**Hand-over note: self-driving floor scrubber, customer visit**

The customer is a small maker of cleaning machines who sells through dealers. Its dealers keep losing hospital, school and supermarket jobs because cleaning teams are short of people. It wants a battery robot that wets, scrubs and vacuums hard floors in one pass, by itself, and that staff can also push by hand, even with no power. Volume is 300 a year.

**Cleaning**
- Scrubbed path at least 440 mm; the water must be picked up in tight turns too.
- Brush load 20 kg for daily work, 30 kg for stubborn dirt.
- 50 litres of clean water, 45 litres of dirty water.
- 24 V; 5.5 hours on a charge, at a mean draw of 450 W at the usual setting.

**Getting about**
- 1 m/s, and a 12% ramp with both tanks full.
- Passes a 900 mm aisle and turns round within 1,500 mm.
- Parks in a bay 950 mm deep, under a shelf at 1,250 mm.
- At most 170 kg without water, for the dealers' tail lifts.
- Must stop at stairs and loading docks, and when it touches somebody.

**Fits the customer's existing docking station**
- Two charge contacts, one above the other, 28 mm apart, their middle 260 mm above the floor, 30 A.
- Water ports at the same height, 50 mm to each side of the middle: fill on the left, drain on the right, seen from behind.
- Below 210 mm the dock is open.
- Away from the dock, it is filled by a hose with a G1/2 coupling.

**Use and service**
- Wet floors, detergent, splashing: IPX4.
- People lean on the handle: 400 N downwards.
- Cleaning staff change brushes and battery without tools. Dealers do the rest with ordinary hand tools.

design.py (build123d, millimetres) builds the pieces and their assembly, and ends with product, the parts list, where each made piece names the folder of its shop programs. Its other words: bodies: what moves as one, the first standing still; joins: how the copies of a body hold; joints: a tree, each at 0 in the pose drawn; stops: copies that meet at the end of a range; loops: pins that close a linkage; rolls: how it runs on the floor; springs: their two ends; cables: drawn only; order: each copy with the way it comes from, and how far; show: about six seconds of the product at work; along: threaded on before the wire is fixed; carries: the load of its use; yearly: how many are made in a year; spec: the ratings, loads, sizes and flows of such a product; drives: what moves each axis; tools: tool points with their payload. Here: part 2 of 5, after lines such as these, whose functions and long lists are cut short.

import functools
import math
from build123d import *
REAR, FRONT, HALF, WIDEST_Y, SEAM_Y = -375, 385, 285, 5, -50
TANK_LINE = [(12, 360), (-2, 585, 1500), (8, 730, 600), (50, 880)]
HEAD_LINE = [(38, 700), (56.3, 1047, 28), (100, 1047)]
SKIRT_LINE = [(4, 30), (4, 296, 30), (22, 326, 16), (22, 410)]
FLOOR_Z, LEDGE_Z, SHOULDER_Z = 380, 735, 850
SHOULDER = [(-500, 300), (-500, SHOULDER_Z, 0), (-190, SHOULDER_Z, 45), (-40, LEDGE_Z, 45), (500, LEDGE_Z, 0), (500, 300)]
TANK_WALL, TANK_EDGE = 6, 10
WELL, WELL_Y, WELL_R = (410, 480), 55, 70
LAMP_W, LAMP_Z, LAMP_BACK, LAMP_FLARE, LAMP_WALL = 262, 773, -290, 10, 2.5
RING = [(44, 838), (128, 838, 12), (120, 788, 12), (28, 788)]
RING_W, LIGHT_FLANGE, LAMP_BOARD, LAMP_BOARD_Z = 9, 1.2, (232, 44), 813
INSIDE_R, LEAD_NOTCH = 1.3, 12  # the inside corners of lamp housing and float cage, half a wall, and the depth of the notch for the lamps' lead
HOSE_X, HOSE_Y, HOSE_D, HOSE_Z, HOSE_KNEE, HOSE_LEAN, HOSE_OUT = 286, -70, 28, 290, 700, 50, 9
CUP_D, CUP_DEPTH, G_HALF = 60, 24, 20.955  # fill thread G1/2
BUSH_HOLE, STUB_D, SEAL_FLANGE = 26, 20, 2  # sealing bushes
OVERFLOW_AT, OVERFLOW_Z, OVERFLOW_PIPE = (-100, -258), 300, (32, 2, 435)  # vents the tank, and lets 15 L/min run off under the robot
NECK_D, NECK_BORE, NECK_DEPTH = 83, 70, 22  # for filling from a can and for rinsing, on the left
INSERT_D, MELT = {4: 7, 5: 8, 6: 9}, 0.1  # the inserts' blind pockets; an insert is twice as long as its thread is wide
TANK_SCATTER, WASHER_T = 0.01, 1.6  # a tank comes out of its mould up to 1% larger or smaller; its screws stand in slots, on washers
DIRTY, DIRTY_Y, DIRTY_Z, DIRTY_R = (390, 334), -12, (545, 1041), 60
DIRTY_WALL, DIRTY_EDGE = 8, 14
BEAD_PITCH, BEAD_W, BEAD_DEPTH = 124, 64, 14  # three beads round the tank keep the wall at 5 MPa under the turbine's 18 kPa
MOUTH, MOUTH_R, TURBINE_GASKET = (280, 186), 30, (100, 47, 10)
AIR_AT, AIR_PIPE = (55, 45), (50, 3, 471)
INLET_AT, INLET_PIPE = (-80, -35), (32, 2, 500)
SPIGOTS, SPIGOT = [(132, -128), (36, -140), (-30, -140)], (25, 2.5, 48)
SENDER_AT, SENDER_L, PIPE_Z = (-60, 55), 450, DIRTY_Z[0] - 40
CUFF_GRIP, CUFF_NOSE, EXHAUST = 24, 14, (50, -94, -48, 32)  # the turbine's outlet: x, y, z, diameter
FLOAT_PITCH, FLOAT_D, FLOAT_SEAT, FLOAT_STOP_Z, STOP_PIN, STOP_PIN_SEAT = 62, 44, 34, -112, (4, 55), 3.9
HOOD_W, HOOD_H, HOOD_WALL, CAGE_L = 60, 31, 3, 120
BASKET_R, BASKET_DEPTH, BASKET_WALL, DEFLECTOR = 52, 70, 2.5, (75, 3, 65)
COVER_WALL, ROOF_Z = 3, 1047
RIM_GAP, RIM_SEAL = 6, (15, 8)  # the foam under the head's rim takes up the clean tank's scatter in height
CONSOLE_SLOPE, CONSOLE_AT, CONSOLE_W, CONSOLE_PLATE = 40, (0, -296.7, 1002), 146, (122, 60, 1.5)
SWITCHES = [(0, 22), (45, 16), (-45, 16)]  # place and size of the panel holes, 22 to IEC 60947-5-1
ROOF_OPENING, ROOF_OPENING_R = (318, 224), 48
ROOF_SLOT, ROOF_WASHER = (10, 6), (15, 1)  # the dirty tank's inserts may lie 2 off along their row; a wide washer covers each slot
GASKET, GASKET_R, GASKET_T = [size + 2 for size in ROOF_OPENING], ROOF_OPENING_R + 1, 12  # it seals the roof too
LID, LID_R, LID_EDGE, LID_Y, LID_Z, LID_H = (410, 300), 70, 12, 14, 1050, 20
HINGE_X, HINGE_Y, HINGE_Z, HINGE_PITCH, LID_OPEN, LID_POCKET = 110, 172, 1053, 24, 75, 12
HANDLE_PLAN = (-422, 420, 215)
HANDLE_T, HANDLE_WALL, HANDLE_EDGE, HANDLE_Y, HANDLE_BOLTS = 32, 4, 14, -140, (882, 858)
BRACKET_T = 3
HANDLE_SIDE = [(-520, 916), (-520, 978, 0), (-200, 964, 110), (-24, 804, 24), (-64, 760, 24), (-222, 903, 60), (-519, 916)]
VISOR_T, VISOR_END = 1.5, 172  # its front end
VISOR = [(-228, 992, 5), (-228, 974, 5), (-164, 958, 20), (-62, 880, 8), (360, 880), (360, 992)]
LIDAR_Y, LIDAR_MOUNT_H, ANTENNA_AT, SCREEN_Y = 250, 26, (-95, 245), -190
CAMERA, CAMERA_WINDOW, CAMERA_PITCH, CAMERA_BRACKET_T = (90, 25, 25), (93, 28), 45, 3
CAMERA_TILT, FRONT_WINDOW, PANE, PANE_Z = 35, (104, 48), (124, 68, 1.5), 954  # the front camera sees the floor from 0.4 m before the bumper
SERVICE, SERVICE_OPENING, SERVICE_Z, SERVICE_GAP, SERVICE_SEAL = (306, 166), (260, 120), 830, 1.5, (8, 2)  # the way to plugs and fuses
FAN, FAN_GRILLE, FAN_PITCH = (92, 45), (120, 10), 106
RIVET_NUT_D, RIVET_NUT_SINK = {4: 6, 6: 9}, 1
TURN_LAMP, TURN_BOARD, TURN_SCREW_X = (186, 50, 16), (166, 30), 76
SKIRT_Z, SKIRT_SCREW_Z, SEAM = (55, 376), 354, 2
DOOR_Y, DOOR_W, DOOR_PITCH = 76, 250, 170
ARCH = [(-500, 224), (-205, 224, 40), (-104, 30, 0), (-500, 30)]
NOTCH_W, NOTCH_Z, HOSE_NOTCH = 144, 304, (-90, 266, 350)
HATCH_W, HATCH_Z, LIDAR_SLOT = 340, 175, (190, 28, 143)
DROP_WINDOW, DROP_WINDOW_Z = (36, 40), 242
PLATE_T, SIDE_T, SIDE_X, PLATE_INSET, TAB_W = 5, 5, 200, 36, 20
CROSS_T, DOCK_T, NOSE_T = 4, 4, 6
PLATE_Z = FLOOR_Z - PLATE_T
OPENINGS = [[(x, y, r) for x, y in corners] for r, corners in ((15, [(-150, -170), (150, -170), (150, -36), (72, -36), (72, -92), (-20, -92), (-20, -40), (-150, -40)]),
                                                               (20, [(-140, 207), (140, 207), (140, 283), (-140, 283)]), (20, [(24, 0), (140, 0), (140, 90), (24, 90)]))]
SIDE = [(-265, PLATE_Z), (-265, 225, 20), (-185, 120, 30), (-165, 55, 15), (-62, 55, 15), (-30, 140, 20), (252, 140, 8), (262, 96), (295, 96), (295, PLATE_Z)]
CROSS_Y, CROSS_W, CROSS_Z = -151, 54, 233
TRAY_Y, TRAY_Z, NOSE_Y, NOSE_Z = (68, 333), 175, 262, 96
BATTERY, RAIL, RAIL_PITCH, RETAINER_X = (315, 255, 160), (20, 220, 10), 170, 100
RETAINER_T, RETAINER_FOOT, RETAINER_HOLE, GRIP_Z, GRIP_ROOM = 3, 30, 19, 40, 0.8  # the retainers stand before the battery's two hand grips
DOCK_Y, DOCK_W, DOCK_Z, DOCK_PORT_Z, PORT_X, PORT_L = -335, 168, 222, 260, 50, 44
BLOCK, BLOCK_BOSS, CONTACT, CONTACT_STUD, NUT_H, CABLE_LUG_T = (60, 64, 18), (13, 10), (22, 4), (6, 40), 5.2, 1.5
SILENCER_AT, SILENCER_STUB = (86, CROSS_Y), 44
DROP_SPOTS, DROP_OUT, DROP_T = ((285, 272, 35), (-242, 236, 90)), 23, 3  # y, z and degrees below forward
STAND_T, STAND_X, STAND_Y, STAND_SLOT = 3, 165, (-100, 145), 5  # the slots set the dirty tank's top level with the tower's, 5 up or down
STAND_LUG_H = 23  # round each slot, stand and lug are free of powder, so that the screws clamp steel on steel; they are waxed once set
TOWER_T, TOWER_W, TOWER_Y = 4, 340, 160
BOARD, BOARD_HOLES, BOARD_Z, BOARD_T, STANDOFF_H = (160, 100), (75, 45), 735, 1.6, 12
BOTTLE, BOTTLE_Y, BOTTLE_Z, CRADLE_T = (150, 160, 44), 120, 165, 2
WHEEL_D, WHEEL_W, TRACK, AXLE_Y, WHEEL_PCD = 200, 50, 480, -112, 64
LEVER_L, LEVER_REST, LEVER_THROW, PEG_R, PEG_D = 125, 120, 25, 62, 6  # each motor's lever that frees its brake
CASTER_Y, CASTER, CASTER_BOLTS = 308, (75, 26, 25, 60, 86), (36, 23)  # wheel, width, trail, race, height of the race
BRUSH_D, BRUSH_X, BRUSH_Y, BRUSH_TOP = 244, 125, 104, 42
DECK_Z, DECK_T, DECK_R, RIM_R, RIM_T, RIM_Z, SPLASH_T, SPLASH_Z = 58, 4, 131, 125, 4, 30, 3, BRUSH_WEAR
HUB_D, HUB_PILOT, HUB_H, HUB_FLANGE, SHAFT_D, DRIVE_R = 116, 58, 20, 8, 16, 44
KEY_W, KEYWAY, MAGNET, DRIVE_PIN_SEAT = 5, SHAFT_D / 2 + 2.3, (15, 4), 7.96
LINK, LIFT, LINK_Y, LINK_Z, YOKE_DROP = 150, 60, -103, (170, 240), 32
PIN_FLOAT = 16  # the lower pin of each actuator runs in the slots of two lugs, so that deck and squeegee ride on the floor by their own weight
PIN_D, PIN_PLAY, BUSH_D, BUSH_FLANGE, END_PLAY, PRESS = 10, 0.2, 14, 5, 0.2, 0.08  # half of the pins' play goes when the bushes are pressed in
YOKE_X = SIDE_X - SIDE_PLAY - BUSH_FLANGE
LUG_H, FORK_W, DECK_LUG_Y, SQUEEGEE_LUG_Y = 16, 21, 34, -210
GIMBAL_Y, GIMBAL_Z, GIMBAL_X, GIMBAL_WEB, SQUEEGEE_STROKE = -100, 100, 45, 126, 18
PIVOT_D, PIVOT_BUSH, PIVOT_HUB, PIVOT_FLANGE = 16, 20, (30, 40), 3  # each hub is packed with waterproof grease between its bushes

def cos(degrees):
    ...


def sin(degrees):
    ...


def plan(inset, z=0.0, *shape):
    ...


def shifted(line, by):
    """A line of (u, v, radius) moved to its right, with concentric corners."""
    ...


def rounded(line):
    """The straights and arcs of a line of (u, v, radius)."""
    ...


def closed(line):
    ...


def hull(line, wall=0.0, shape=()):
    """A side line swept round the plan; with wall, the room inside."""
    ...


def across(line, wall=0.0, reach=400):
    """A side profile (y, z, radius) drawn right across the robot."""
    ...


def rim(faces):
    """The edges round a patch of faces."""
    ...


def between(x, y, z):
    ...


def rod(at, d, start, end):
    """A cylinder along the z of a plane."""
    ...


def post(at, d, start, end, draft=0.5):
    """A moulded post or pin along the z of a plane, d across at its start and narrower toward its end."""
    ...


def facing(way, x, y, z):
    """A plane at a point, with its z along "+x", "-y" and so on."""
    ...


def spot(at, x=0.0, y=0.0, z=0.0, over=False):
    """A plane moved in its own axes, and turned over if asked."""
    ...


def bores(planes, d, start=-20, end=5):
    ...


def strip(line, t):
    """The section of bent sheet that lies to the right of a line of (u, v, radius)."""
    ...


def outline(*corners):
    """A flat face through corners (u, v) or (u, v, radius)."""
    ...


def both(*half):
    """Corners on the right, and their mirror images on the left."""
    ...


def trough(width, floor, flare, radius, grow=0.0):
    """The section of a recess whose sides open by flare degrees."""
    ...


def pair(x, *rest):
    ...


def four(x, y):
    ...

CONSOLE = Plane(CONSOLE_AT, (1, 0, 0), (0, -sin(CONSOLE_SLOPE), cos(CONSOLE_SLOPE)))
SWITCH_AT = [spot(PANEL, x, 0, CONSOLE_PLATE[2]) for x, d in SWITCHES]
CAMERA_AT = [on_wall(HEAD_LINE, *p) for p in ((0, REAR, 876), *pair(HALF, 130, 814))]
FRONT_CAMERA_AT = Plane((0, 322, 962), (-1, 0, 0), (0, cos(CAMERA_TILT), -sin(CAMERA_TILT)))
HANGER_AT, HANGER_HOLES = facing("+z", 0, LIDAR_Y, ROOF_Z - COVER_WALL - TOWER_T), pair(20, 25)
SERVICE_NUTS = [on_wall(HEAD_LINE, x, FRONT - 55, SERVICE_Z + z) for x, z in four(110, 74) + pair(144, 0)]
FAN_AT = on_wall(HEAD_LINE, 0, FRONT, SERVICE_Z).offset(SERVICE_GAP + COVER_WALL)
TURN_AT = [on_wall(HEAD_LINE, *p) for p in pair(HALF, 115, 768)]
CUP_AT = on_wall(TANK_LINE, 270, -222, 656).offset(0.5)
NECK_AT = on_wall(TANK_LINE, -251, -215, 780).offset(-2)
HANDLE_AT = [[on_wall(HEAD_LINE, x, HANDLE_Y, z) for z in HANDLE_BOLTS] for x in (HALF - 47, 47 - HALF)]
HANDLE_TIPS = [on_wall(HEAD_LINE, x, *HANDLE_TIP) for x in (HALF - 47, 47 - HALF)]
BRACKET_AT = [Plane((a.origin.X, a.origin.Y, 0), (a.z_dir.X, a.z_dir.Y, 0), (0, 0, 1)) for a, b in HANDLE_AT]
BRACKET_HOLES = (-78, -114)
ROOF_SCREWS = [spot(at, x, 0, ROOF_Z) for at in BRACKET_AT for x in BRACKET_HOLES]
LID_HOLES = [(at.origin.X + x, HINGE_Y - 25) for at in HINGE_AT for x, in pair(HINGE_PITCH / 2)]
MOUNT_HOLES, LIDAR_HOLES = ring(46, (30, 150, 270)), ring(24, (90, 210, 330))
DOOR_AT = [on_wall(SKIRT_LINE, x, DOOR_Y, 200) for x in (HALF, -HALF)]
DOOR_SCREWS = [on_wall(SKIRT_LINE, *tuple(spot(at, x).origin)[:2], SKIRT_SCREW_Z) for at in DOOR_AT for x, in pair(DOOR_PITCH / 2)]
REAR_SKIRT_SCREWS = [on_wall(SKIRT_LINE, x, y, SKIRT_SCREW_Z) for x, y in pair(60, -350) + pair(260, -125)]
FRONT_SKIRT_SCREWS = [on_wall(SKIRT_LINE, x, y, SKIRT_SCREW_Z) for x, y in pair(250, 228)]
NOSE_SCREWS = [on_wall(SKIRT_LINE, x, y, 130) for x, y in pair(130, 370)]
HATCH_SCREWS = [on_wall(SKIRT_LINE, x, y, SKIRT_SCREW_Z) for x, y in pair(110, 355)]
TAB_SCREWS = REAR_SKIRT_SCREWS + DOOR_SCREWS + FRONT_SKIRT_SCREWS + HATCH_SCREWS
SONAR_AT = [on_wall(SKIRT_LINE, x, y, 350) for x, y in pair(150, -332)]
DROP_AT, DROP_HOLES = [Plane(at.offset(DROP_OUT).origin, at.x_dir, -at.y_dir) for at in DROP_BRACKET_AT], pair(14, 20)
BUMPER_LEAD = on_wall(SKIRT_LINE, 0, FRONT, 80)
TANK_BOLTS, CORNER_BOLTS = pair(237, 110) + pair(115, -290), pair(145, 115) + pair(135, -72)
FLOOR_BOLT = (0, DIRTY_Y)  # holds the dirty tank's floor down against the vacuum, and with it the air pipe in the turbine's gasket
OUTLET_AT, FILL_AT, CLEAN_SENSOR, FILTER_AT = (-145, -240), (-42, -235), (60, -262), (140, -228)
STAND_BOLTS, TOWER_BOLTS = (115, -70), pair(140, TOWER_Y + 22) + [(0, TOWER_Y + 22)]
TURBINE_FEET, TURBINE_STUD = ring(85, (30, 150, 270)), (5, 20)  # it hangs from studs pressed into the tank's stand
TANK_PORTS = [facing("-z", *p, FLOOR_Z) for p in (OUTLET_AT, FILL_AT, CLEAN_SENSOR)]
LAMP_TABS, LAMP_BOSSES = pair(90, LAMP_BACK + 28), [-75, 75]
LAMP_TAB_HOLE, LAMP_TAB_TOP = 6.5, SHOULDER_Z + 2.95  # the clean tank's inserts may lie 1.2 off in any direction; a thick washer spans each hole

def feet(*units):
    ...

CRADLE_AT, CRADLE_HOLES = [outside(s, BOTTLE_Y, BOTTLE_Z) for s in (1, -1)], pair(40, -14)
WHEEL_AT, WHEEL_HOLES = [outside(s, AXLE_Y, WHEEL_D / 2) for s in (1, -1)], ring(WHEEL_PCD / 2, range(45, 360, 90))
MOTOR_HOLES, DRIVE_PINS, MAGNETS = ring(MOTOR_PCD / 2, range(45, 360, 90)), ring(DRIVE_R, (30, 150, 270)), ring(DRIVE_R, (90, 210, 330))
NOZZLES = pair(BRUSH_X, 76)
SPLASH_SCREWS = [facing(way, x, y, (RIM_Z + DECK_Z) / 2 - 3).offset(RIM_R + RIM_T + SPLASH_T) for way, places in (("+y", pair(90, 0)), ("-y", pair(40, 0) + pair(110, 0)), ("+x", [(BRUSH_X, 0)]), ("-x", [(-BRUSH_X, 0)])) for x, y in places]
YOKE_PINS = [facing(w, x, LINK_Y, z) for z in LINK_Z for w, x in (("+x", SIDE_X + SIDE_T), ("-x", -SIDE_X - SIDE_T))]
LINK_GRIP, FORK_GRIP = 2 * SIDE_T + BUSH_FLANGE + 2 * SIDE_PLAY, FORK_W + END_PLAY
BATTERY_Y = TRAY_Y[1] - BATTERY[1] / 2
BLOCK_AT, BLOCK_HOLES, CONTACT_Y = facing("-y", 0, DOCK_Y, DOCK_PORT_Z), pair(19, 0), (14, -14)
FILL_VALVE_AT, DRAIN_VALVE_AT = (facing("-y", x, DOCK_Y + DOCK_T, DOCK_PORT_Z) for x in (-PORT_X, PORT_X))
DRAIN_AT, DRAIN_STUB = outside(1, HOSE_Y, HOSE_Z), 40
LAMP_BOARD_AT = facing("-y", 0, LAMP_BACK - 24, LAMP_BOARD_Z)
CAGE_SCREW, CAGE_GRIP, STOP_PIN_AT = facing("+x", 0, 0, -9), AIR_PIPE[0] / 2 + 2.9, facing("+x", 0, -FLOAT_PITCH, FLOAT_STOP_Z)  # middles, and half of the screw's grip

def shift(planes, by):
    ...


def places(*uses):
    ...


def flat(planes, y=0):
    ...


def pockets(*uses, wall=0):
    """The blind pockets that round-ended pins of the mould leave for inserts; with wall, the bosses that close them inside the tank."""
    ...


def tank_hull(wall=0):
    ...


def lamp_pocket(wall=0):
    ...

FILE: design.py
@functools.cache
def clean_tank_body(wall=0):
    with BuildPart() as tank:
        add(tank_hull(wall))
        add(lamp_pocket(wall), mode=Mode.SUBTRACT)
        fillet([e for e in edges(Select.NEW) if e.center().Z < TANK_LINE[-1][1] - 5], TANK_EDGE + 1 - wall)
        add(across(SHOULDER, wall), mode=Mode.INTERSECT)
        split(bisect_by=Plane.XY.offset(FLOOR_Z + wall))
        with BuildSketch(Plane.XY.offset(FLOOR_Z - 8)):  # the well that takes the dirty tank
            with Locations((0, WELL_Y)):
                RectangleRounded(WELL[0] + 2 * wall, WELL[1] + 2 * wall, WELL_R + wall)
        extrude(amount=500, taper=-1, mode=Mode.SUBTRACT)
        fillet(rim([f for f in faces() if f.geom_type in (GeomType.PLANE, GeomType.CYLINDER) and abs(f.normal_at().Z) > 0.7 and not (f.center().Y < LAMP_BACK + wall and LAMP_Z - 10 < f.center().Z < LAMP_Z + 20)]), TANK_EDGE - 1 - wall)
        add(rod(Plane((HOSE_X, HOSE_Y, 0)), HOSE_D + 5 + 2 * wall, 300, 800), mode=Mode.SUBTRACT)
        add(pockets("clean tank inserts", "clip insert", "lamp inserts", wall=wall), mode=Mode.SUBTRACT)
    return tank.part


@functools.cache
def head_body(wall=0):
    with BuildPart() as head:
        add(hull(HEAD_LINE, wall))
        with BuildSketch(Plane(CONSOLE.origin, (1, 0, 0), -CONSOLE.y_dir)):
            add(trough(CONSOLE_W, 0, 20, 10, wall))
        extrude(amount=150, both=True, mode=Mode.SUBTRACT)
        fillet(rim([f for f in faces() if f.bounding_box().size.X < 230 and abs(f.center().X) < 110 and f.center().Y < -240 and f.geom_type in (GeomType.PLANE, GeomType.CYLINDER)]), 7 - wall)
    return head.part


@functools.cache
def handle_body(wall=0):
    lean = [HEAD_LINE[0], HEAD_LINE[1][:2]]
    with BuildPart() as handle:
        add(hull(lean, wall - HANDLE_T, HANDLE_PLAN))
        add(hull(lean, -wall, HANDLE_PLAN), mode=Mode.SUBTRACT)
        add(across(HANDLE_SIDE, wall), mode=Mode.INTERSECT)
        fillet(rim([f for f in faces() if f.geom_type in (GeomType.PLANE, GeomType.CYLINDER)]), HANDLE_EDGE - wall)
    return handle.part


@functools.cache
def skirt_shell():
    return hull(SKIRT_LINE) - hull([(SKIRT_LINE[0][0], 20), *SKIRT_LINE[1:-1], (SKIRT_LINE[-1][0], 420)], COVER_WALL)


# ================= Tanks =================
def clean_tank_holes():
    """Place and diameter of each hole."""
    return [(CUP_AT, CUP_D), (NECK_AT.offset(2), NECK_D), (facing("-z", *OVERFLOW_AT, FLOOR_Z), OVERFLOW_PIPE[0]), *((at, BUSH_HOLE) for at in TANK_PORTS)]


def make_clean_tank():
    with BuildPart() as tank:
        add(clean_tank_body())
        add(clean_tank_body(TANK_WALL), mode=Mode.SUBTRACT)
        add([rod(at, d, -TANK_WALL - 1 - d / 8, 3) for at, d in clean_tank_holes()], mode=Mode.SUBTRACT)
    return tank.part


def dirty_tank_body(wall=0):
    low, high = DIRTY_Z
    beads = [(inset, (low + high) / 2 + k * BEAD_PITCH + s * (BEAD_W / 2 - inset), 6 if inset else 12) for k in (-1, 0, 1) for s, inset in ((-1, 0), (-1, BEAD_DEPTH), (1, BEAD_DEPTH), (1, 0))]
    side = [(DIRTY_R - 10, low), (0, low, DIRTY_EDGE), *beads, (0, high, DIRTY_EDGE), (DIRTY_R - 10, high)]
    with BuildPart() as tank:
        with BuildSketch(Plane.XY.offset(low + wall)) as ground:
            with Locations((0, DIRTY_Y)):
                RectangleRounded(*(size - 2 * (DIRTY_R - 20) for size in DIRTY), 20)
        extrude(amount=high - low - 2 * wall)
        path = ground.sketch.face().outer_wire()
        start = path @ 0
        inward = Vector(0, 0, 1).cross(path % 0)
        sweep(Plane((start - inward * (DIRTY_R - 20)) - Vector(0, 0, start.Z), inward, inward.cross(Vector(0, 0, 1))) * closed(shifted(side, wall)), path)
        add(pockets("dirty tank inserts", "roof inserts", wall=wall), mode=Mode.SUBTRACT)
    return tank.part


def dirty_tank_holes():
    return [(facing("-z", *p, DIRTY_Z[0]), d) for p, d in ((AIR_AT, AIR_PIPE[0]), (INLET_AT, INLET_PIPE[0]), (SENDER_AT, 16.5), *((p, SPIGOT[0]) for p in SPIGOTS))]


def make_dirty_tank():
    with BuildPart() as tank:
        add(dirty_tank_body())
        add(dirty_tank_body(DIRTY_WALL), mode=Mode.SUBTRACT)
        with BuildSketch(Plane.XY.offset(DIRTY_Z[1])):
            RectangleRounded(*MOUTH, MOUTH_R)
        extrude(amount=-10, mode=Mode.SUBTRACT)
        add([rod(at, d, -DIRTY_WALL - 2, 3) for at, d in dirty_tank_holes()], mode=Mode.SUBTRACT)
    return tank.part


def pipe(d, wall, length):
    with BuildPart() as tube:
        with BuildSketch():
            Circle(d / 2)
            Circle(d / 2 - wall, mode=Mode.SUBTRACT)
        extrude(amount=length)
    return tube.part


def make_air_pipe():
    with BuildPart() as tube:
        add(pipe(*AIR_PIPE))
        add(rod(shift([CAGE_SCREW], (0, 0, AIR_PIPE[2]))[0], 4.2, -30, 30), mode=Mode.SUBTRACT)
    return tube.part


def make_inlet_pipe():
    return pipe(*INLET_PIPE)


def make_spigot():
    return pipe(*SPIGOT)


def make_overflow_pipe():
    return pipe(*OVERFLOW_PIPE)


def make_deflector():
    """Hangs from the lid over the inlet pipe, and turns the stream down into the basket."""
    return pipe(*DEFLECTOR)


def hood_outline(grow=0):
    with BuildSketch() as hood:
        with Locations((0, -FLOAT_PITCH / 2)):
            SlotCenterToCenter(FLOAT_PITCH, HOOD_W + 2 * grow, rotation=90)
    return hood.sketch


def make_float_cage(drilled=True):
    """A hood on the air pipe; the float rises in the cage beside it and shuts the seat.
    The air enters above the float and loses 35 Pa in the windows; it would take 160 Pa to lift it."""
    seat = facing("+z", 0, -FLOAT_PITCH, 0)
    with BuildPart() as cage:
        extrude(hood_outline(), HOOD_H, taper=-1)
        extrude(Pos(0, 0, HOOD_WALL) * hood_outline(-2.5), HOOD_H, taper=-1, mode=Mode.SUBTRACT)
        add([post(Plane.XY, AIR_PIPE[0] + 6, 0, -18, 1), post(seat, FLOAT_D + 9.5, 0, -CAGE_L)])
        add([post(Plane.XY, AIR_PIPE[0] + 1, -18, 0, 0.8), post(seat, FLOAT_D + 3.2, -CAGE_L, 0)], mode=Mode.SUBTRACT)
        under, (floor,) = (faces().filter_by(Plane.XY).filter_by_position(Axis.Z, z - 0.1, z + 0.1).sort_by(Axis.Y) for z in (0, HOOD_WALL))
        cage_roof, underside, _ = under  # the air pipe ends on the third, whose corner stays sharp
        fillet([e for wire in (floor.outer_wire(), cage_roof.outer_wire(), *underside.inner_wires()) for e in wire.edges()], INSIDE_R)
        add([rod(Plane.XY, AIR_PIPE[0] - 6, 0, HOOD_WALL), rod(seat, FLOAT_SEAT, 0, HOOD_WALL)], mode=Mode.SUBTRACT)
        with BuildSketch(seat.offset(-CAGE_L)):
            with PolarLocations(23, 4, 45):
                Rectangle(14, 21)
        extrude(amount=CAGE_L - 10, taper=1, mode=Mode.SUBTRACT)
        if drilled:
            add([rod(CAGE_SCREW, 4.5, -30, 30), rod(STOP_PIN_AT, STOP_PIN_SEAT, -30, 30)], mode=Mode.SUBTRACT)
    return cage.part


def make_float_hood():
    with BuildPart() as hood:
        extrude(hood_outline(1), HOOD_WALL)
    return hood.part


def basket_core():
    """The room inside the basket's sleeve."""
    r = INLET_PIPE[0] / 2
    return turned((0, -BASKET_DEPTH), (r + 0.8, -BASKET_DEPTH), (r + 0.05, 0), (r - 2, 0), (r - 2.1, BASKET_WALL), (0, BASKET_WALL))


def basket_side(wall=0):
    return [(BASKET_R - 5 - wall, wall - BASKET_DEPTH, 4 - wall), (BASKET_R - wall, 0)]


def make_debris_basket():
    """Sits on the inlet pipe, under the deflector; its floor is a sieve."""
    r, floor = INLET_PIPE[0] / 2, BASKET_WALL - BASKET_DEPTH
    with BuildPart() as basket:
        with BuildSketch(Plane.XZ):
            add(outline((0, -BASKET_DEPTH), *basket_side(), *basket_side(BASKET_WALL)[::-1], (r + 3.4, floor), (r + 2.4, BASKET_WALL), (0, BASKET_WALL)))
        revolve(axis=Axis.Z)
        add(basket_core(), mode=Mode.SUBTRACT)
        with BuildSketch(Plane.XY.offset(-BASKET_DEPTH)):
            with PolarLocations(32, 24):
                SlotOverall(20, 3)
        extrude(amount=BASKET_WALL, mode=Mode.SUBTRACT)
    return basket.part


def make_lid_gasket():
    """Soft semi-closed EPDM foam: the lid's weight and hinges keep it squeezed by a quarter, and the vacuum draws it tighter."""
    with BuildPart() as gasket:
        with BuildSketch():
            RectangleRounded(*GASKET, GASKET_R)
            RectangleRounded(*MOUTH, MOUTH_R, mode=Mode.SUBTRACT)
        extrude(amount=GASKET_T)
    return gasket.part


def make_turbine_gasket():
    """Stretched over the air pipe, and squeezed by 30% between stand and turbine."""
    d, bore, t = TURBINE_GASKET
    return pipe(d, (d - bore) / 2, t)


FILL_CUP = [(G_HALF / 2, -CUP_DEPTH), (CUP_D / 2 - 1, -CUP_DEPTH), (CUP_D / 2, 1 - CUP_DEPTH), (CUP_D / 2, 0), (CUP_D / 2 - 3, 0), (16, -11), (G_HALF / 2, -11)]


def make_fill_cup():
    return turned(*FILL_CUP)


# ================= Head, lid, handle, lamps =================
def head_holes():
    roof = lambda points, d: [(facing("+z", x, y, ROOF_Z), d) for x, y in points]
    return [*roof(flat(places("hinges", "screen", "lidar mount")), 4.5), *roof([(0, LIDAR_Y)], 30), *roof([(0, SCREEN_Y - 25)], 20), *roof([ANTENNA_AT], 16.5),
            *((at.offset(-CONSOLE_PLATE[2]), d + 0.5) for at, (x, d) in zip(SWITCH_AT, SWITCHES)), *((at, 3.4) for at in places("camera brackets")),
            *((at, 10) for at in TURN_AT), *((at, RIVET_NUT_D[4]) for at in SERVICE_NUTS), *((at, 6.6) for side in (*HANDLE_AT, HANDLE_TIPS) for at in side)]


def camera_windows():
    """The plane of each window, square to the robot's axes."""
    return [Plane(at.offset(-COVER_WALL / 2).origin, x, z) for at, x, z in zip(CAMERA_AT, ((1, 0, 0), (0, 1, 0), (0, -1, 0)), ((0, -1, 0), (1, 0, 0), (-1, 0, 0)))]


def front_outline(size, z, radius, grow=0):
    """A rectangle (x, z) in the middle of the head's front."""
    return outline(*((x, z + y, radius and radius + grow) for x, y in four(size[0] / 2 + grow, size[1] / 2 + grow)))


def head_openings():
    return front_outline(FRONT_WINDOW, PANE_Z, 10), front_outline(SERVICE_OPENING, SERVICE_Z, 12)


def head_skin(near, far):
    """A layer outside the head's wall."""
    return hull(HEAD_LINE, -far) - hull(HEAD_LINE, -near)


def make_head():
    with BuildPart() as head:
        add(head_body())
        add(head_body(COVER_WALL), mode=Mode.SUBTRACT)
        add(across(SHOULDER, -RIM_GAP), mode=Mode.SUBTRACT)
        with BuildSketch(Plane.XY.offset(ROOF_Z)):
            RectangleRounded(*ROOF_OPENING, ROOF_OPENING_R)
        extrude(amount=-5, mode=Mode.SUBTRACT)
        with BuildSketch(*ROOF_SCREWS):
            SlotOverall(*ROOF_SLOT)
        extrude(amount=-5, mode=Mode.SUBTRACT)
        with BuildSketch(*camera_windows()):
            SlotOverall(*CAMERA_WINDOW)
        extrude(amount=12, both=True, mode=Mode.SUBTRACT)
        for opening in head_openings():
            extrude(Plane.XZ * opening, -FRONT, mode=Mode.SUBTRACT)
        add([rod(at, d, -5, 3) for at, d in head_holes()], mode=Mode.SUBTRACT)
    return head.part


def make_camera_pane():
    with BuildPart() as pane:
        extrude(Plane.XZ * front_outline(PANE, PANE_Z, 0), -FRONT)
        add(head_skin(0, PANE[2]), mode=Mode.INTERSECT)
    return pane.part


def service_cover_cuts():
    """Its edge, and the opening for the fan."""
    return front_outline(SERVICE, SERVICE_Z, 0), front_outline((FAN[0], FAN[0]), FAN_AT.origin.Z, 5, 0.5)


def make_service_cover():
    edge, fan = service_cover_cuts()
    with BuildPart() as cover:
        extrude(Plane.XZ * (edge - fan), -FRONT)
        add(head_skin(SERVICE_GAP, SERVICE_GAP + COVER_WALL), mode=Mode.INTERSECT)
        add(bores(places("service cover", "fan"), 4.5, -5, 1), mode=Mode.SUBTRACT)
    return cover.part


def make_right_visor():
    with BuildPart() as visor:
        with BuildSketch(Plane.YZ.offset(VISOR_END)):
            add(outline(*VISOR))
        extrude(amount=400)
        add(head_skin(0, VISOR_T), mode=Mode.INTERSECT)
    return visor.part


def make_left_visor():
    with BuildPart() as visor:
        add(make_right_visor())
        mirror(about=Plane.YZ, mode=Mode.REPLACE)
    return visor.part


def make_handle():
    with BuildPart() as handle:
        add(handle_body())
        add(handle_body(HANDLE_WALL), mode=Mode.SUBTRACT)
        with Locations(*[at.location for at in places("handle nuts")]):
            CounterSinkHole(RIVET_NUT_D[6] / 2, RIVET_NUT_D[6] / 2 + RIVET_NUT_SINK, 8, 90)
    return handle.part


def lid_holes():
    return [facing("-z", x, y - LID_Y, 0) for x, y in LID_HOLES]


def make_lid():
    with BuildPart() as lid:
        with BuildSketch():
            RectangleRounded(*LID, LID_R)
        extrude(amount=LID_H)
        fillet(faces().sort_by(Axis.Z)[-1].edges(), LID_EDGE)
        add(copies(turned((0, -LID_POCKET), (INSERT_D[4] / 2, 0.3 * INSERT_D[4] - LID_POCKET), (INSERT_D[4] / 2, 1), (0, 1)), lid_holes()), mode=Mode.SUBTRACT)
    return lid.part


def make_handle_bracket():
    """Backs the handle's rear bolts, and ties the head's wall to the top of the dirty tank."""
    bolts = [Plane(BRACKET_AT[0].to_local_coords(at.origin), z_dir=(math.hypot(at.z_dir.X, at.z_dir.Y), 0, at.z_dir.Z)) for at in HANDLE_AT[0]]
    inner = bolts[0].offset(-COVER_WALL - 0.1)
    x_at = lambda z: inner.origin.X - (z - inner.origin.Z) * inner.z_dir.Z / inner.z_dir.X
    top = ROOF_Z - COVER_WALL
    with BuildPart() as bracket:
        with BuildSketch(Plane.XZ):
            add(strip([(BRACKET_HOLES[1] - 1.5 * ROOF_SLOT[0], top), (x_at(top) - 29, top, 6), (x_at(top - 32), top - 32, 6), (x_at(HANDLE_BOLTS[1] - 14), HANDLE_BOLTS[1] - 14)], BRACKET_T))
        extrude(amount=18, both=True)
        add(bores(bolts, 6.6, -9, 0), mode=Mode.SUBTRACT)
        with BuildSketch(*[facing("+z", x, 0, top) for x in BRACKET_HOLES]):
            SlotOverall(*ROOF_SLOT)
        extrude(amount=-BRACKET_T, mode=Mode.SUBTRACT)
    return bracket.part


def make_camera_bracket():
    back, foot = 0.5 - CAMERA[2], -COVER_WALL - 0.25
    with BuildPart() as bracket:
        with BuildSketch(Plane.YZ):
            add(strip([(-8, back), (17, back, CAMERA_BRACKET_T), (17, foot, 2 * CAMERA_BRACKET_T), (40, foot)], CAMERA_BRACKET_T))
        extrude(amount=16, both=True)
        with BuildSketch(Plane.XY.offset(back)):
            RectangleRounded(CAMERA_PITCH + 12, 16, 3)
        extrude(amount=-CAMERA_BRACKET_T)
        add(bores([facing("+z", x, 0, back) for x, in pair(CAMERA_PITCH / 2)], 3.4), mode=Mode.SUBTRACT)
        add(bores([facing("+z", x, 32, foot) for x, in pair(9)], 3, -3), mode=Mode.SUBTRACT)
    return bracket.part


def make_camera_hanger():
    """Hangs under the tower's top flange, and tilts the front camera down."""
    back = spot(FRONT_CAMERA_AT, z=0.5 - CAMERA[2])
    knee, end = (spot(back, y=y).origin - HANGER_AT.origin for y in (19, -10))
    with BuildPart() as hanger:
        with BuildSketch(Plane.YZ):
            add(strip([(16, 0), (knee.Y, 0, 2 * CAMERA_BRACKET_T), (knee.Y, knee.Z, 2 * CAMERA_BRACKET_T), (end.Y, end.Z)], CAMERA_BRACKET_T))
        extrude(amount=30, both=True)
        add(bores([facing("+z", x, y, 0) for x, y in HANGER_HOLES], 4.5, -5), mode=Mode.SUBTRACT)
        add(bores(shift([spot(back, x) for x, in pair(CAMERA_PITCH / 2)], -HANGER_AT.origin), 3.4, -5), mode=Mode.SUBTRACT)
    return hanger.part


def make_console_plate():
    with BuildPart() as plate:
        with BuildSketch():
            RectangleRounded(*CONSOLE_PLATE[:2], 8)
            for x, d in SWITCHES:
                with Locations((x, 0)):
                    Circle(d / 2 + 0.25, mode=Mode.SUBTRACT)
        extrude(amount=CONSOLE_PLATE[2])
    return plate.part


LIDAR_MOUNT = [(30, 0), (55, 0), (55, 4), (54, 5), (40, 5), (35, LIDAR_MOUNT_H), (10, LIDAR_MOUNT_H), (10, LIDAR_MOUNT_H - 6), (30, LIDAR_MOUNT_H - 6)]


def make_lidar_mount():
    with BuildPart() as mount:
        with BuildSketch(Plane.XZ):
            add(outline(*LIDAR_MOUNT))
        revolve(axis=Axis.Z)
        with Locations(*[(x, y, LIDAR_MOUNT_H) for x, y in MOUNT_HOLES + LIDAR_HOLES]):
            Hole(2.25)
    return mount.part


def lamp_hull(wall=0):
    return hull([TANK_LINE[2][:2], TANK_LINE[3]], wall)


def ring_section(half):
    a, b = rounded(shifted(RING, -half)), rounded(shifted(RING, half))
    ends = [Edge.make_tangent_arc(a[-1] @ 1, a[-1] % 1, b[-1] @ 1), Edge.make_tangent_arc(b[0] @ 0, -(b[0] % 0), a[0] @ 0)]
    return Face(Wire(a + ends + b))


def ring_prism(grow=0.0):
    """The right light's C, drawn along y with draft."""
    half = RING_W / 2 + grow
    with BuildPart() as prism:
        loft([Plane.XZ.offset(depth - LAMP_BACK) * ring_section(half + draft) for depth, draft in ((0, 0.7), (75, -0.3))], ruled=True)
    return prism.part


def lamp_case(wall=0):
    gap = 1 + wall
    half = lambda z: LAMP_W / 2 + ((z - LAMP_Z) * sin(LAMP_FLARE) - gap) / cos(LAMP_FLARE)
    with BuildPart() as case:
        with BuildSketch(Plane.XZ.offset(1 - LAMP_BACK)):
            add(outline(*both((half(LAMP_Z + gap), LAMP_Z + gap, 16 - gap), (half(SHOULDER_Z - wall), SHOULDER_Z - wall, 5 - wall))))
        extrude(amount=75, taper=0.6)
        add(lamp_hull(wall and COVER_WALL), mode=Mode.INTERSECT)
        if wall:
            fillet(rim([f for f in faces() if f.normal_at().Y < -0.5]), INSIDE_R)
    return case.part


def lamp_tabs():
    """They lie on the tank's shoulder, and taper both ways from the housing's rim."""
    with BuildPart() as tabs:
        for x, y in LAMP_TABS:
            back = Plane((x, LAMP_BACK - 1, SHOULDER_Z), (1, 0, 0), (0, -1, 0))
            extrude(back * outline(*both((9, 0), (9, 3.2))), LAMP_BACK - y - 11, taper=0.55)
            extrude(back * outline(*both((9, -1), (9, 3.2))), 12, taper=0.55)
    return tabs.part


def lead_notch():
    with BuildPart() as notch:
        with BuildSketch(Plane.XY.offset(SHOULDER_Z)):
            add(outline(*both((5, LAMP_BACK), (4, LAMP_BACK - LEAD_NOTCH, 3))))
        extrude(amount=-5)
    return notch.part


def make_lamp_housing(drilled=True):
    with BuildPart() as housing:
        add(lamp_case())
        add(lamp_case(LAMP_WALL), mode=Mode.SUBTRACT)
        add([post(spot(LAMP_BOARD_AT, x), 6.5, 40, BOARD_T) & lamp_hull(1) for x in LAMP_BOSSES])
        add([post(spot(LAMP_BOARD_AT, x), 2.4, BOARD_T, 13) for x in LAMP_BOSSES], mode=Mode.SUBTRACT)
        add(lamp_tabs())
        if drilled:
            add(bores(places("lamp washers"), LAMP_TAB_HOLE, -4), mode=Mode.SUBTRACT)
        add(lead_notch(), mode=Mode.SUBTRACT)
        with BuildSketch(Plane.XZ.offset(-LAMP_BACK)):
            add(ring_section(RING_W / 2 + 0.35))
            mirror(about=Plane.YZ)
        extrude(amount=75, mode=Mode.SUBTRACT)
    return housing.part


def make_right_light():
    with BuildPart() as light:
        add(ring_prism() & lamp_hull(-0.2))
        add(ring_prism(2) & lamp_hull(COVER_WALL))  # flange
        add(lamp_hull(COVER_WALL + LIGHT_FLANGE), mode=Mode.SUBTRACT)
    return light.part


def make_left_light():
    with BuildPart() as light:
        add(make_right_light())
        mirror(about=Plane.YZ, mode=Mode.REPLACE)
    return light.part


def lens_body(wall=0):
    with BuildPart() as body:
        with BuildSketch(Plane.XY.offset(-4)):
            RectangleRounded(TURN_LAMP[0] - 2 * wall, TURN_LAMP[1] - 2 * wall, 12 - wall)
        extrude(amount=TURN_LAMP[2] + 4 - wall, taper=2)
        fillet(faces().sort_by(Axis.Z)[-1].edges(), 7 - wall)
    return body.part


def make_turn_lens():
    with BuildPart() as lens:
        add(lens_body())
        add(lens_body(2.5), mode=Mode.SUBTRACT)
        add([post(facing("+z", x, 0, 0), 6.5, TURN_LAMP[2] - 2, 4 + BOARD_T) for x, in pair(TURN_SCREW_X)])
        add([post(facing("+z", x, 0, 4), 2.4, BOARD_T, 9.5) for x, in pair(TURN_SCREW_X)], mode=Mode.SUBTRACT)
        add(hull(HEAD_LINE).moved(TURN_AT[0].location.inverse()), mode=Mode.SUBTRACT)
    return lens.part


def board(size, holes):
    with BuildPart() as pcb:
        with BuildSketch():
            RectangleRounded(*size, 3)
            with Locations(*holes):
                Circle(1.6, mode=Mode.SUBTRACT)
        extrude(amount=BOARD_T)
    return pcb.part


def make_tail_board():
    return board(LAMP_BOARD, [(x, 0) for x in LAMP_BOSSES])


def make_turn_board():
    return board(TURN_BOARD, pair(TURN_SCREW_X, 0))


def make_control_board():
    return board(BOARD, four(*BOARD_HOLES))


# ================= Skirts =================
def rear_skirt_cuts():
    """What is routed away: the arch (y, z), the dock's notch (x, z) and the drain hose's notch (y, z)."""
    y, low, high = HOSE_NOTCH
    return outline(*ARCH), outline(*both((NOTCH_W / 2, 30), (NOTCH_W / 2, NOTCH_Z, 14))), outline((y, low, 12), (0, low), (0, high), (y, high, 12))


def make_rear_skirt():
    arch, notch, hose = rear_skirt_cuts()
    with BuildPart() as skirt:
        add(skirt_shell())
        add(between((-400, 400), (-500, SEAM_Y - SEAM / 2), SKIRT_Z), mode=Mode.INTERSECT)
        extrude(Plane.YZ * arch, 400, both=True, mode=Mode.SUBTRACT)
        extrude(Plane.XZ * notch, 500, mode=Mode.SUBTRACT)
        extrude(Plane.YZ * hose, 400, mode=Mode.SUBTRACT)
        add(bores(REAR_SKIRT_SCREWS, 5.5, -6) + bores(SONAR_AT, 18.5, -6), mode=Mode.SUBTRACT)
    return skirt.part


FRONT_SKIRT_Y = DOOR_Y + DOOR_W / 2 + SEAM


def hatch_outline(grow=0):
    return outline(*both((HATCH_W / 2 + grow, HATCH_Z - grow, 12 + grow), (HATCH_W / 2 + grow, 420)))


def scanner_slot():
    w, h, z = LIDAR_SLOT
    return outline(*both((w / 2, z - h / 2, 8), (w / 2, z + h / 2, 8)))


def drop_windows():
    return [outline(*((at.origin.X + x, DROP_WINDOW_Z + z, 10) for x, z in four(DROP_WINDOW[0] / 2, DROP_WINDOW[1] / 2))) for at in DROP_AT[:2]]


def make_front_skirt():
    with BuildPart() as skirt:
        add(skirt_shell())
        add(between((-400, 400), (FRONT_SKIRT_Y, 500), SKIRT_Z), mode=Mode.INTERSECT)
        for opening in (hatch_outline(), scanner_slot(), *drop_windows()):
            extrude(Plane.XZ * opening, -500, mode=Mode.SUBTRACT)
        add(bores(FRONT_SKIRT_SCREWS + NOSE_SCREWS, 5.5, -6) + bores([BUMPER_LEAD], 8, -6), mode=Mode.SUBTRACT)
    return skirt.part


def make_battery_hatch():
    with BuildPart() as hatch:
        extrude(Plane.XZ * hatch_outline(-1), -500)
        add(skirt_shell(), mode=Mode.INTERSECT)
        split(bisect_by=Plane.XY.offset(SKIRT_Z[1]), keep=Keep.BOTTOM)
        add(bores(HATCH_SCREWS, 5.5, -6), mode=Mode.SUBTRACT)
    return hatch.part


def door_holes():
    return [Plane(DOOR_AT[0].location.inverse() * at.location) for at in DOOR_SCREWS[:2]]


def make_side_door():
    with BuildPart() as door:
        add(skirt_shell().moved(DOOR_AT[0].location.inverse()))
        add(between((-DOOR_W / 2, DOOR_W / 2), [z - DOOR_AT[0].origin.Z for z in SKIRT_Z], (-60, 10)), mode=Mode.INTERSECT)
        add(bores(door_holes(), 5.5, -6), mode=Mode.SUBTRACT)
    return door.part


# ================= Frame =================
def holes(points, d):
    """Round holes in the sketch at hand."""
    with Locations(*points):
        Circle(d / 2, mode=Mode.SUBTRACT)


def tank_slots(points, d, middle_y=0):
    """Slots that point to a tank's middle: it stays centred, however much it has shrunk."""
    with BuildSketch() as slots:
        for x, y in points:
            travel = math.ceil(TANK_SCATTER * math.hypot(x, y - middle_y))
            with Locations((x, y)):
                SlotCenterToCenter(2 * travel, d, rotation=math.degrees(math.atan2(y - middle_y, x)))
    return slots.sketch


def tab(at, z, t, length):
    """A tab bent from a plate's face at height z, down or up, against the inside of the skirt."""
    way = math.copysign(1, length)
    with BuildPart() as bent:
        with BuildSketch(Plane((at.origin.X, at.origin.Y, z), at.z_dir, at.z_dir.cross(Vector(0, 0, 1)))):
            add(strip([(-30, 0), (-COVER_WALL - 0.1, 0, 2 * t), (-COVER_WALL - 0.1, length)], -way * t))
        extrude(amount=TAB_W / 2, both=True)
        add(rod(Plane((at.origin.X, at.origin.Y, z + at.origin.Z - (FLOOR_Z if way < 0 else NOSE_Z)), z_dir=at.z_dir), 5, -10, 0), mode=Mode.SUBTRACT)
    return bent.part


def make_top_plate():
    with BuildPart() as plate:
        with BuildSketch():
            add(Face(plan(PLATE_INSET)))
            add([outline(*corners) for corners in OPENINGS], mode=Mode.SUBTRACT)
            holes([OUTLET_AT, FILL_AT, CLEAN_SENSOR], 42)
            holes([OVERFLOW_AT], OVERFLOW_PIPE[0] + 8)
            add(tank_slots(TANK_BOLTS, 6.6), mode=Mode.SUBTRACT)
            holes(flat(places("tower")), 5)
            holes(flat(feet("Feed pump", "Recycling pump") + places("filter")), 4)
        extrude(amount=PLATE_T)
        add([tab(at, PLATE_T, PLATE_T, SKIRT_SCREW_Z - FLOOR_Z - 10) for at in TAB_SCREWS])
    return plate.part

def make_side_plate():
    yz = lambda planes: [(at.origin.Y, at.origin.Z) for at in planes if at.origin.X > 0]
    with BuildPart() as plate:
        with BuildSketch():
            add(outline(*SIDE))
            with Locations((0, 325), (-185, 315)):
                RectangleRounded(76, 56, 15, mode=Mode.SUBTRACT)
            holes(yz(WHEEL_AT), 22)
            holes(yz(places("wheels")), 9)
            holes(yz(YOKE_PINS), PIN_D)
            holes(yz([DRAIN_AT]), 27.5)
            holes(yz(places("cradles")), 5)
            holes(yz(feet("Dosing pump") + places("drop brackets")), 4)
            with BuildLine(mode=Mode.PRIVATE) as throw:  # the brake lever's peg runs in this slot
                CenterArc((AXLE_Y, WHEEL_D / 2), PEG_R, LEVER_REST, LEVER_THROW)
            SlotArc(throw.edge(), PEG_D + 0.4, mode=Mode.SUBTRACT)
        extrude(amount=SIDE_T)
    return plate.part


def make_cross_member():
    with BuildPart() as member:
        with BuildSketch(Plane.YZ):
            add(strip([(CROSS_W / 2, 26), (CROSS_W / 2, 0, 2 * CROSS_T), (-CROSS_W / 2, 0, 2 * CROSS_T), (-CROSS_W / 2, 26)], CROSS_T))
        extrude(amount=SIDE_X, both=True)
        add(rod(facing("+z", SILENCER_AT[0], 0, 0), EXHAUST[3] + 0.5, 0, CROSS_T), mode=Mode.SUBTRACT)
    return member.part


def make_hanger():
    top, y = CROSS_Z - GIMBAL_Z, CROSS_Y - GIMBAL_Y
    with BuildPart() as hanger:
        with BuildSketch():
            add(outline((y - 17, top), (y - 17, top - 50, 20), (-18, -14, 12), (14, -14, 12), (14, 16, 12), (y + 17, top - 45, 20), (y + 17, top)))
            holes([(0, 0)], PIN_D)
        extrude(amount=SIDE_T)
    return hanger.part


def make_battery_tray():
    rear, front = (y - BATTERY_Y for y in TRAY_Y)
    with BuildPart() as tray:
        with BuildSketch(Plane.YZ):
            add(strip([(rear, 33), (rear, 0, 2 * PLATE_T), (front + RETAINER_FOOT, 0)], -PLATE_T))
        extrude(amount=SIDE_X, both=True)
        with BuildSketch():
            add(outline(*both((SIDE_X, rear), (SIDE_X, front - 38), (RETAINER_X + 25, front - 14, 8), (RETAINER_X + 20, front + RETAINER_FOOT, 8), (RETAINER_X - 20, front + RETAINER_FOOT, 8), (RETAINER_X - 25, front - 14, 8))))
        extrude(amount=40, both=True, mode=Mode.INTERSECT)
        with BuildSketch():
            with Locations(*pair(70, 0)):
                RectangleRounded(90, 150, 20)
        extrude(amount=PLATE_T, mode=Mode.SUBTRACT)
        add(bores(shift(places("rails", "retainers"), (0, -BATTERY_Y, -TRAY_Z)), 5, -16), mode=Mode.SUBTRACT)
    return tray.part


def make_caster_plate():
    rear = NOSE_Y - CASTER_Y
    with BuildPart() as plate:
        with BuildSketch(Plane.YZ):
            add(strip([(rear, 44), (rear, 0, 2 * NOSE_T), (70, 0)], -NOSE_T))
        extrude(amount=SIDE_X, both=True)
        with BuildSketch():
            add(outline(*both((SIDE_X, rear), (SIDE_X, 10, 10), (160, 40, 10), (60, 55, 20))))
        extrude(amount=50, mode=Mode.INTERSECT)
        add([tab(at, 0, NOSE_T, at.origin.Z - NOSE_Z + 10).moved(Pos(0, -CASTER_Y, 0)) for at in NOSE_SCREWS])
        for points, d in ((four(*CASTER_BOLTS), 6), (flat(places("scanner"), CASTER_Y), 4.5)):
            with Locations(*[(x, y, NOSE_T) for x, y in points]):
                Hole(d / 2, NOSE_T)
    return plate.part


def lug(high, hole, slot=0):
    with BuildPart() as plate:
        with BuildSketch():
            add(outline(*both((19, 0), (12, high + slot + 12, 12))))
            with Locations((0, high + slot / 2)):
                if slot:
                    SlotCenterToCenter(slot, hole, rotation=90, mode=Mode.SUBTRACT)
                else:
                    Circle(hole / 2, mode=Mode.SUBTRACT)
        extrude(amount=SIDE_T)
    return plate.part


def make_actuator_lug():
    return lug(LUG_H, PIN_D)


def make_slotted_lug():
    return lug(LUG_H, PIN_D, PIN_FLOAT)


def make_stand_lug():
    return lug(STAND_LUG_H, 6)


def make_drop_bracket():
    with BuildPart() as bracket:
        with BuildSketch(Plane.YZ):
            add(strip([(DROP_HOLES[0][1] + 8, 0), (0, 0, 2 * DROP_T), (0, DROP_OUT + 14)], DROP_T))
        extrude(amount=20, both=True)
        fillet(edges().filter_by(Axis.Y).group_by(Axis.Z)[-1], 10)
        add([rod(facing("+y", 0, 0, DROP_OUT), 18.5, 0, DROP_T), *bores([facing("+z", x, y, 0) for x, y in DROP_HOLES], 4.5)], mode=Mode.SUBTRACT)
    return bracket.part


def make_dock_plate():
    with BuildPart() as plate:
        with BuildSketch():
            add(outline(*both((DOCK_W / 2, DOCK_Z - DOCK_PORT_Z, 10), (DOCK_W / 2, PLATE_Z - DOCK_PORT_Z))))
            SlotCenterToCenter(CONTACT_Y[0] - CONTACT_Y[1], BLOCK_BOSS[0] + 6, rotation=90, mode=Mode.SUBTRACT)
            holes(BLOCK_HOLES, 4.5)
            holes([(FILL_VALVE_AT.origin.X, 0)], 22.5)
            holes([(DRAIN_VALVE_AT.origin.X, 0)], 27.5)
        extrude(amount=-DOCK_T)
    return plate.part


def block_body(wall=0, roof=0):
    with BuildPart() as body:
        with BuildSketch():
            RectangleRounded(BLOCK[0] - 2 * wall, BLOCK[1] - 2 * wall, 6 - wall)
        extrude(amount=BLOCK[2] - roof, taper=1)
        fillet(faces().sort_by(Axis.Z)[-1].edges(), 3 - wall * 2 / 3)
    return body.part


def make_contact_block():
    """The contacts' pads are pressed into its face; two long bosses insulate their studs from the dock plate."""
    through, blind = [facing("+z", 0, y, 0) for y in CONTACT_Y], [facing("+z", x, y, 0) for x, y in BLOCK_HOLES]
    with BuildPart() as block:
        add(block_body())
        add(block_body(3, 4), mode=Mode.SUBTRACT)
        add([post(at, BLOCK_BOSS[0], BLOCK[2] - 3, -BLOCK_BOSS[1]) for at in through] + [post(at, 9.5, BLOCK[2] - 3, 0) for at in blind])
        add(bores(through, CONTACT[0] - PRESS, BLOCK[2] - 2, BLOCK[2]), mode=Mode.SUBTRACT)
        add([post(at, CONTACT_STUD[0] + 0.8, -BLOCK_BOSS[1], BLOCK[2]) for at in through] + [post(at, 3.5, 0, BLOCK[2] - 4) for at in blind], mode=Mode.SUBTRACT)
    return block.part


CHARGE_CONTACT = [(0, -CONTACT_STUD[1]), (CONTACT_STUD[0] / 2 - 0.7, -CONTACT_STUD[1]), (CONTACT_STUD[0] / 2, 0.7 - CONTACT_STUD[1]), (CONTACT_STUD[0] / 2, 0),
                  (CONTACT[0] / 2, 0), (CONTACT[0] / 2, CONTACT[1]), (0, CONTACT[1])]


def make_charge_contact():
    """Pad and stud in one; the cable's lug is clamped between two nuts, so no plastic lies in the joint."""
    return turned(*CHARGE_CONTACT)


def make_battery_rail():
    with BuildPart() as rail:
        Box(*RAIL, align=(Align.CENTER, Align.CENTER, Align.MIN))
        with Locations((0, RAIL_PITCH / 2, RAIL[2]), (0, -RAIL_PITCH / 2, RAIL[2])):
            Hole(2.75)
    return rail.part


def make_battery_retainer():
    """Presses the battery against the buffers; its lip reaches into a hand grip and holds it down."""
    lip = GRIP_Z + GRIP_ROOM
    with BuildPart() as retainer:
        with BuildSketch(Plane.YZ):
            add(strip([(RETAINER_FOOT, 0), (0, 0, 2 * RETAINER_T), (0, lip, RETAINER_T), (-22, lip)], RETAINER_T))
        extrude(amount=18, both=True)
        add(rod(facing("+z", 0, RETAINER_HOLE, 0), 5.5, 0, RETAINER_T), mode=Mode.SUBTRACT)
    return retainer.part


def make_bottle_cradle():
    out = BOTTLE[2] + 4.5
    with BuildPart() as cradle:
        with BuildSketch(Plane.YZ):
            add(strip([(-22, 0), (0, 0, 2 * CRADLE_T), (0, out, CRADLE_T), (17, out)], -CRADLE_T))
        extrude(amount=55, both=True)
        add(bores([facing("+z", x, y, 0) for x, y in CRADLE_HOLES], 5.5), mode=Mode.SUBTRACT)
    return cradle.part


def make_tank_stand():
    high, mid, deep = DIRTY_Z[0] - FLOOR_Z, sum(STAND_Y) / 2, STAND_Y[1] - STAND_Y[0]
    with BuildPart() as stand:
        with BuildSketch(Plane.XZ.offset(-mid)):
            add(strip([(-STAND_X, STAND_SLOT), (-STAND_X, high, 2 * STAND_T), (STAND_X, high, 2 * STAND_T), (STAND_X, STAND_SLOT)], STAND_T))
        extrude(amount=deep / 2, both=True)
        with BuildSketch(Plane.YZ):
            with Locations((mid, high / 2)):
                RectangleRounded(deep - 100, high - 90, 25)
            with Locations(*[(y, STAND_LUG_H) for y in STAND_BOLTS]):
                SlotCenterToCenter(2 * STAND_SLOT, 6.6, rotation=90)
        extrude(amount=STAND_X, both=True, mode=Mode.SUBTRACT)
        for points, d in (([AIR_AT], AIR_PIPE[0] + 4), ([INLET_AT], INLET_PIPE[0] + 14), ([SENDER_AT], 36), ([FLOOR_BOLT], 6.6), (flat(places("turbine studs")), TURBINE_STUD[0])):
            with Locations(*[(x, y, high) for x, y in points]):
                Hole(d / 2)
        with BuildSketch(Plane.XY.offset(high)):
            add(tank_slots(CORNER_BOLTS, 6.6, DIRTY_Y))
        extrude(amount=-STAND_T, mode=Mode.SUBTRACT)
    return stand.part


def make_tower():
    """The bulkhead that carries the electrics and, on its top flange, the roof and the lidar."""
    top, origin = ROOF_Z - COVER_WALL - FLOOR_Z, (0, -TOWER_Y, -FLOOR_Z)
    with BuildPart() as tower:
        with BuildSketch(Plane.YZ):
            add(strip([(34, 0), (0, 0, 2 * TOWER_T), (0, top, 2 * TOWER_T), (124, top)], TOWER_T))
        extrude(amount=TOWER_W / 2, both=True)
        with BuildSketch():
            add(outline(*both((TOWER_W / 2, 0), (TOWER_W / 2, 70, 20), (125, 124, 20))))
        extrude(amount=top, mode=Mode.INTERSECT)
        for planes, d in ((places("tower units", "hinges", "lidar mount", "camera hanger"), 4), (places("tower"), 5.5), (shift(places("standoffs"), (0, 6, 0)), 4.2),
                          (places("grommets") + places("lidar grommet"), 24), ([facing("+z", *ANTENNA_AT, ROOF_Z)], 30)):
            add(bores(shift(planes, origin), d, -12, 0), mode=Mode.SUBTRACT)
    return tower.part


# ================= Brush deck =================
def make_lift_yoke():
    """Two links, tied by a web so that the deck stays level."""
    with BuildPart() as yoke:
        with BuildSketch(Plane.XZ.offset(-43)):
            add(strip([(YOKE_X, 0), (YOKE_X, -YOKE_DROP, 2 * SIDE_T), (-YOKE_X, -YOKE_DROP, 2 * SIDE_T), (-YOKE_X, 0)], SIDE_T))
        extrude(amount=17, both=True)
        with BuildSketch(Plane.YZ.offset(YOKE_X - SIDE_T), Plane.YZ.offset(-YOKE_X)):
            with Locations((LINK / 2, 0)):
                SlotCenterToCenter(LINK, 30)
            holes([(0, 0), (LINK, 0)], BUSH_D)
        extrude(amount=SIDE_T)
    return yoke.part


def make_deck_plate():
    with BuildPart() as deck:
        with BuildSketch():
            SlotCenterToCenter(2 * BRUSH_X, 2 * DECK_R)
            holes(pair(BRUSH_X, 0), 45)
            holes(flat(places("brush motors"), BRUSH_Y), 6.6)
            holes(NOZZLES, 8)
            holes(flat(feet("Feed valve"), BRUSH_Y), 4)
        extrude(amount=DECK_T)
    return deck.part


def deck_band(r, t, z, hole):
    """A strip wrapped round both brushes, with its seam at the rear."""
    with BuildPart() as band_:
        with BuildSketch(Plane.XY.offset(z)):
            SlotCenterToCenter(2 * BRUSH_X, 2 * (r + t))
            SlotCenterToCenter(2 * BRUSH_X, 2 * r, mode=Mode.SUBTRACT)
            with Locations((0, -r)):
                Rectangle(1, 20, mode=Mode.SUBTRACT)
        extrude(amount=DECK_Z - z)
        add(bores(SPLASH_SCREWS, hole, -8), mode=Mode.SUBTRACT)
    return band_.part


def make_deck_rim():
    return deck_band(RIM_R, RIM_T, RIM_Z, 4)


def make_splash_skirt():
    return deck_band(RIM_R + RIM_T, SPLASH_T, SPLASH_Z, 4.5)


def make_deck_ear():
    pins = [(0, z - LIFT / 2 - DECK_Z - DECK_T) for z in LINK_Z]
    with BuildPart() as ear:
        with BuildSketch():
            add(outline((-40, 0), (20, 0), (16, pins[1][1] + 16, 14), (-16, pins[1][1] + 16, 14), (-16, 50, 30)))
            holes(pins, PIN_D)
        extrude(amount=SIDE_T)
    return ear.part


BRUSH_HUB = [(SHAFT_D / 2, HUB_FLANGE - HUB_H), (HUB_PILOT / 2 - 2, HUB_FLANGE - HUB_H), (HUB_PILOT / 2, HUB_FLANGE - HUB_H + 2), (HUB_PILOT / 2, 0), (HUB_D / 2, 0), (HUB_D / 2, HUB_FLANGE), (SHAFT_D / 2, HUB_FLANGE)]


def make_brush_hub():
    """Its flange drives the brush by three pins and keeps it on by three magnets. Keyway to DIN 6885."""
    with BuildPart() as hub:
        with BuildSketch(Plane.XZ):
            add(outline(*BRUSH_HUB))
        revolve(axis=Axis.Z)
        add(between((0, KEYWAY), (-KEY_W / 2, KEY_W / 2), (-HUB_H, HUB_H)), mode=Mode.SUBTRACT)
        add(bores([facing("+z", x, y, 0) for x, y in DRIVE_PINS], DRIVE_PIN_SEAT, 0, HUB_FLANGE) + bores([facing("+z", x, y, 0) for x, y in MAGNETS], MAGNET[0] + 0.1, 0, MAGNET[1]), mode=Mode.SUBTRACT)
    return hub.part


def turned(*profile):
    """A half section (radius, z) revolved about z."""
    with BuildPart() as piece:
        with BuildSketch(Plane.XZ):
            add(outline(*profile))
        revolve(axis=Axis.Z)
    return piece.part


def pin_profile(grip):
    """A headed pin with a groove for a DIN 6799 clip."""
    r = (PIN_D - PIN_PLAY) / 2
    return [(0, -grip - 3.5), (r - 0.7, -grip - 3.5), (r, -grip - 2.8), (r, -grip - 1.05), (4, -grip - 1.05), (4, -grip), (r, -grip), (r, 0), (8, 0), (8, 2.5), (0, 2.5)]


def bush_profile(bore, d, length, flange_d, flange):
    r = (d + PRESS) / 2
    return [(bore / 2, -length), (r - 0.5, -length), (r, 0.5 - length), (r, 0), (flange_d / 2, 0), (flange_d / 2, flange), (bore / 2, flange)]


LINK_BUSH = bush_profile(PIN_D, BUSH_D, SIDE_T, 20, BUSH_FLANGE)
PIVOT_BUSH_PROFILE = bush_profile(PIVOT_D, PIVOT_BUSH, 14, 28, PIVOT_FLANGE)


def make_link_pin():
    return turned(*pin_profile(LINK_GRIP))
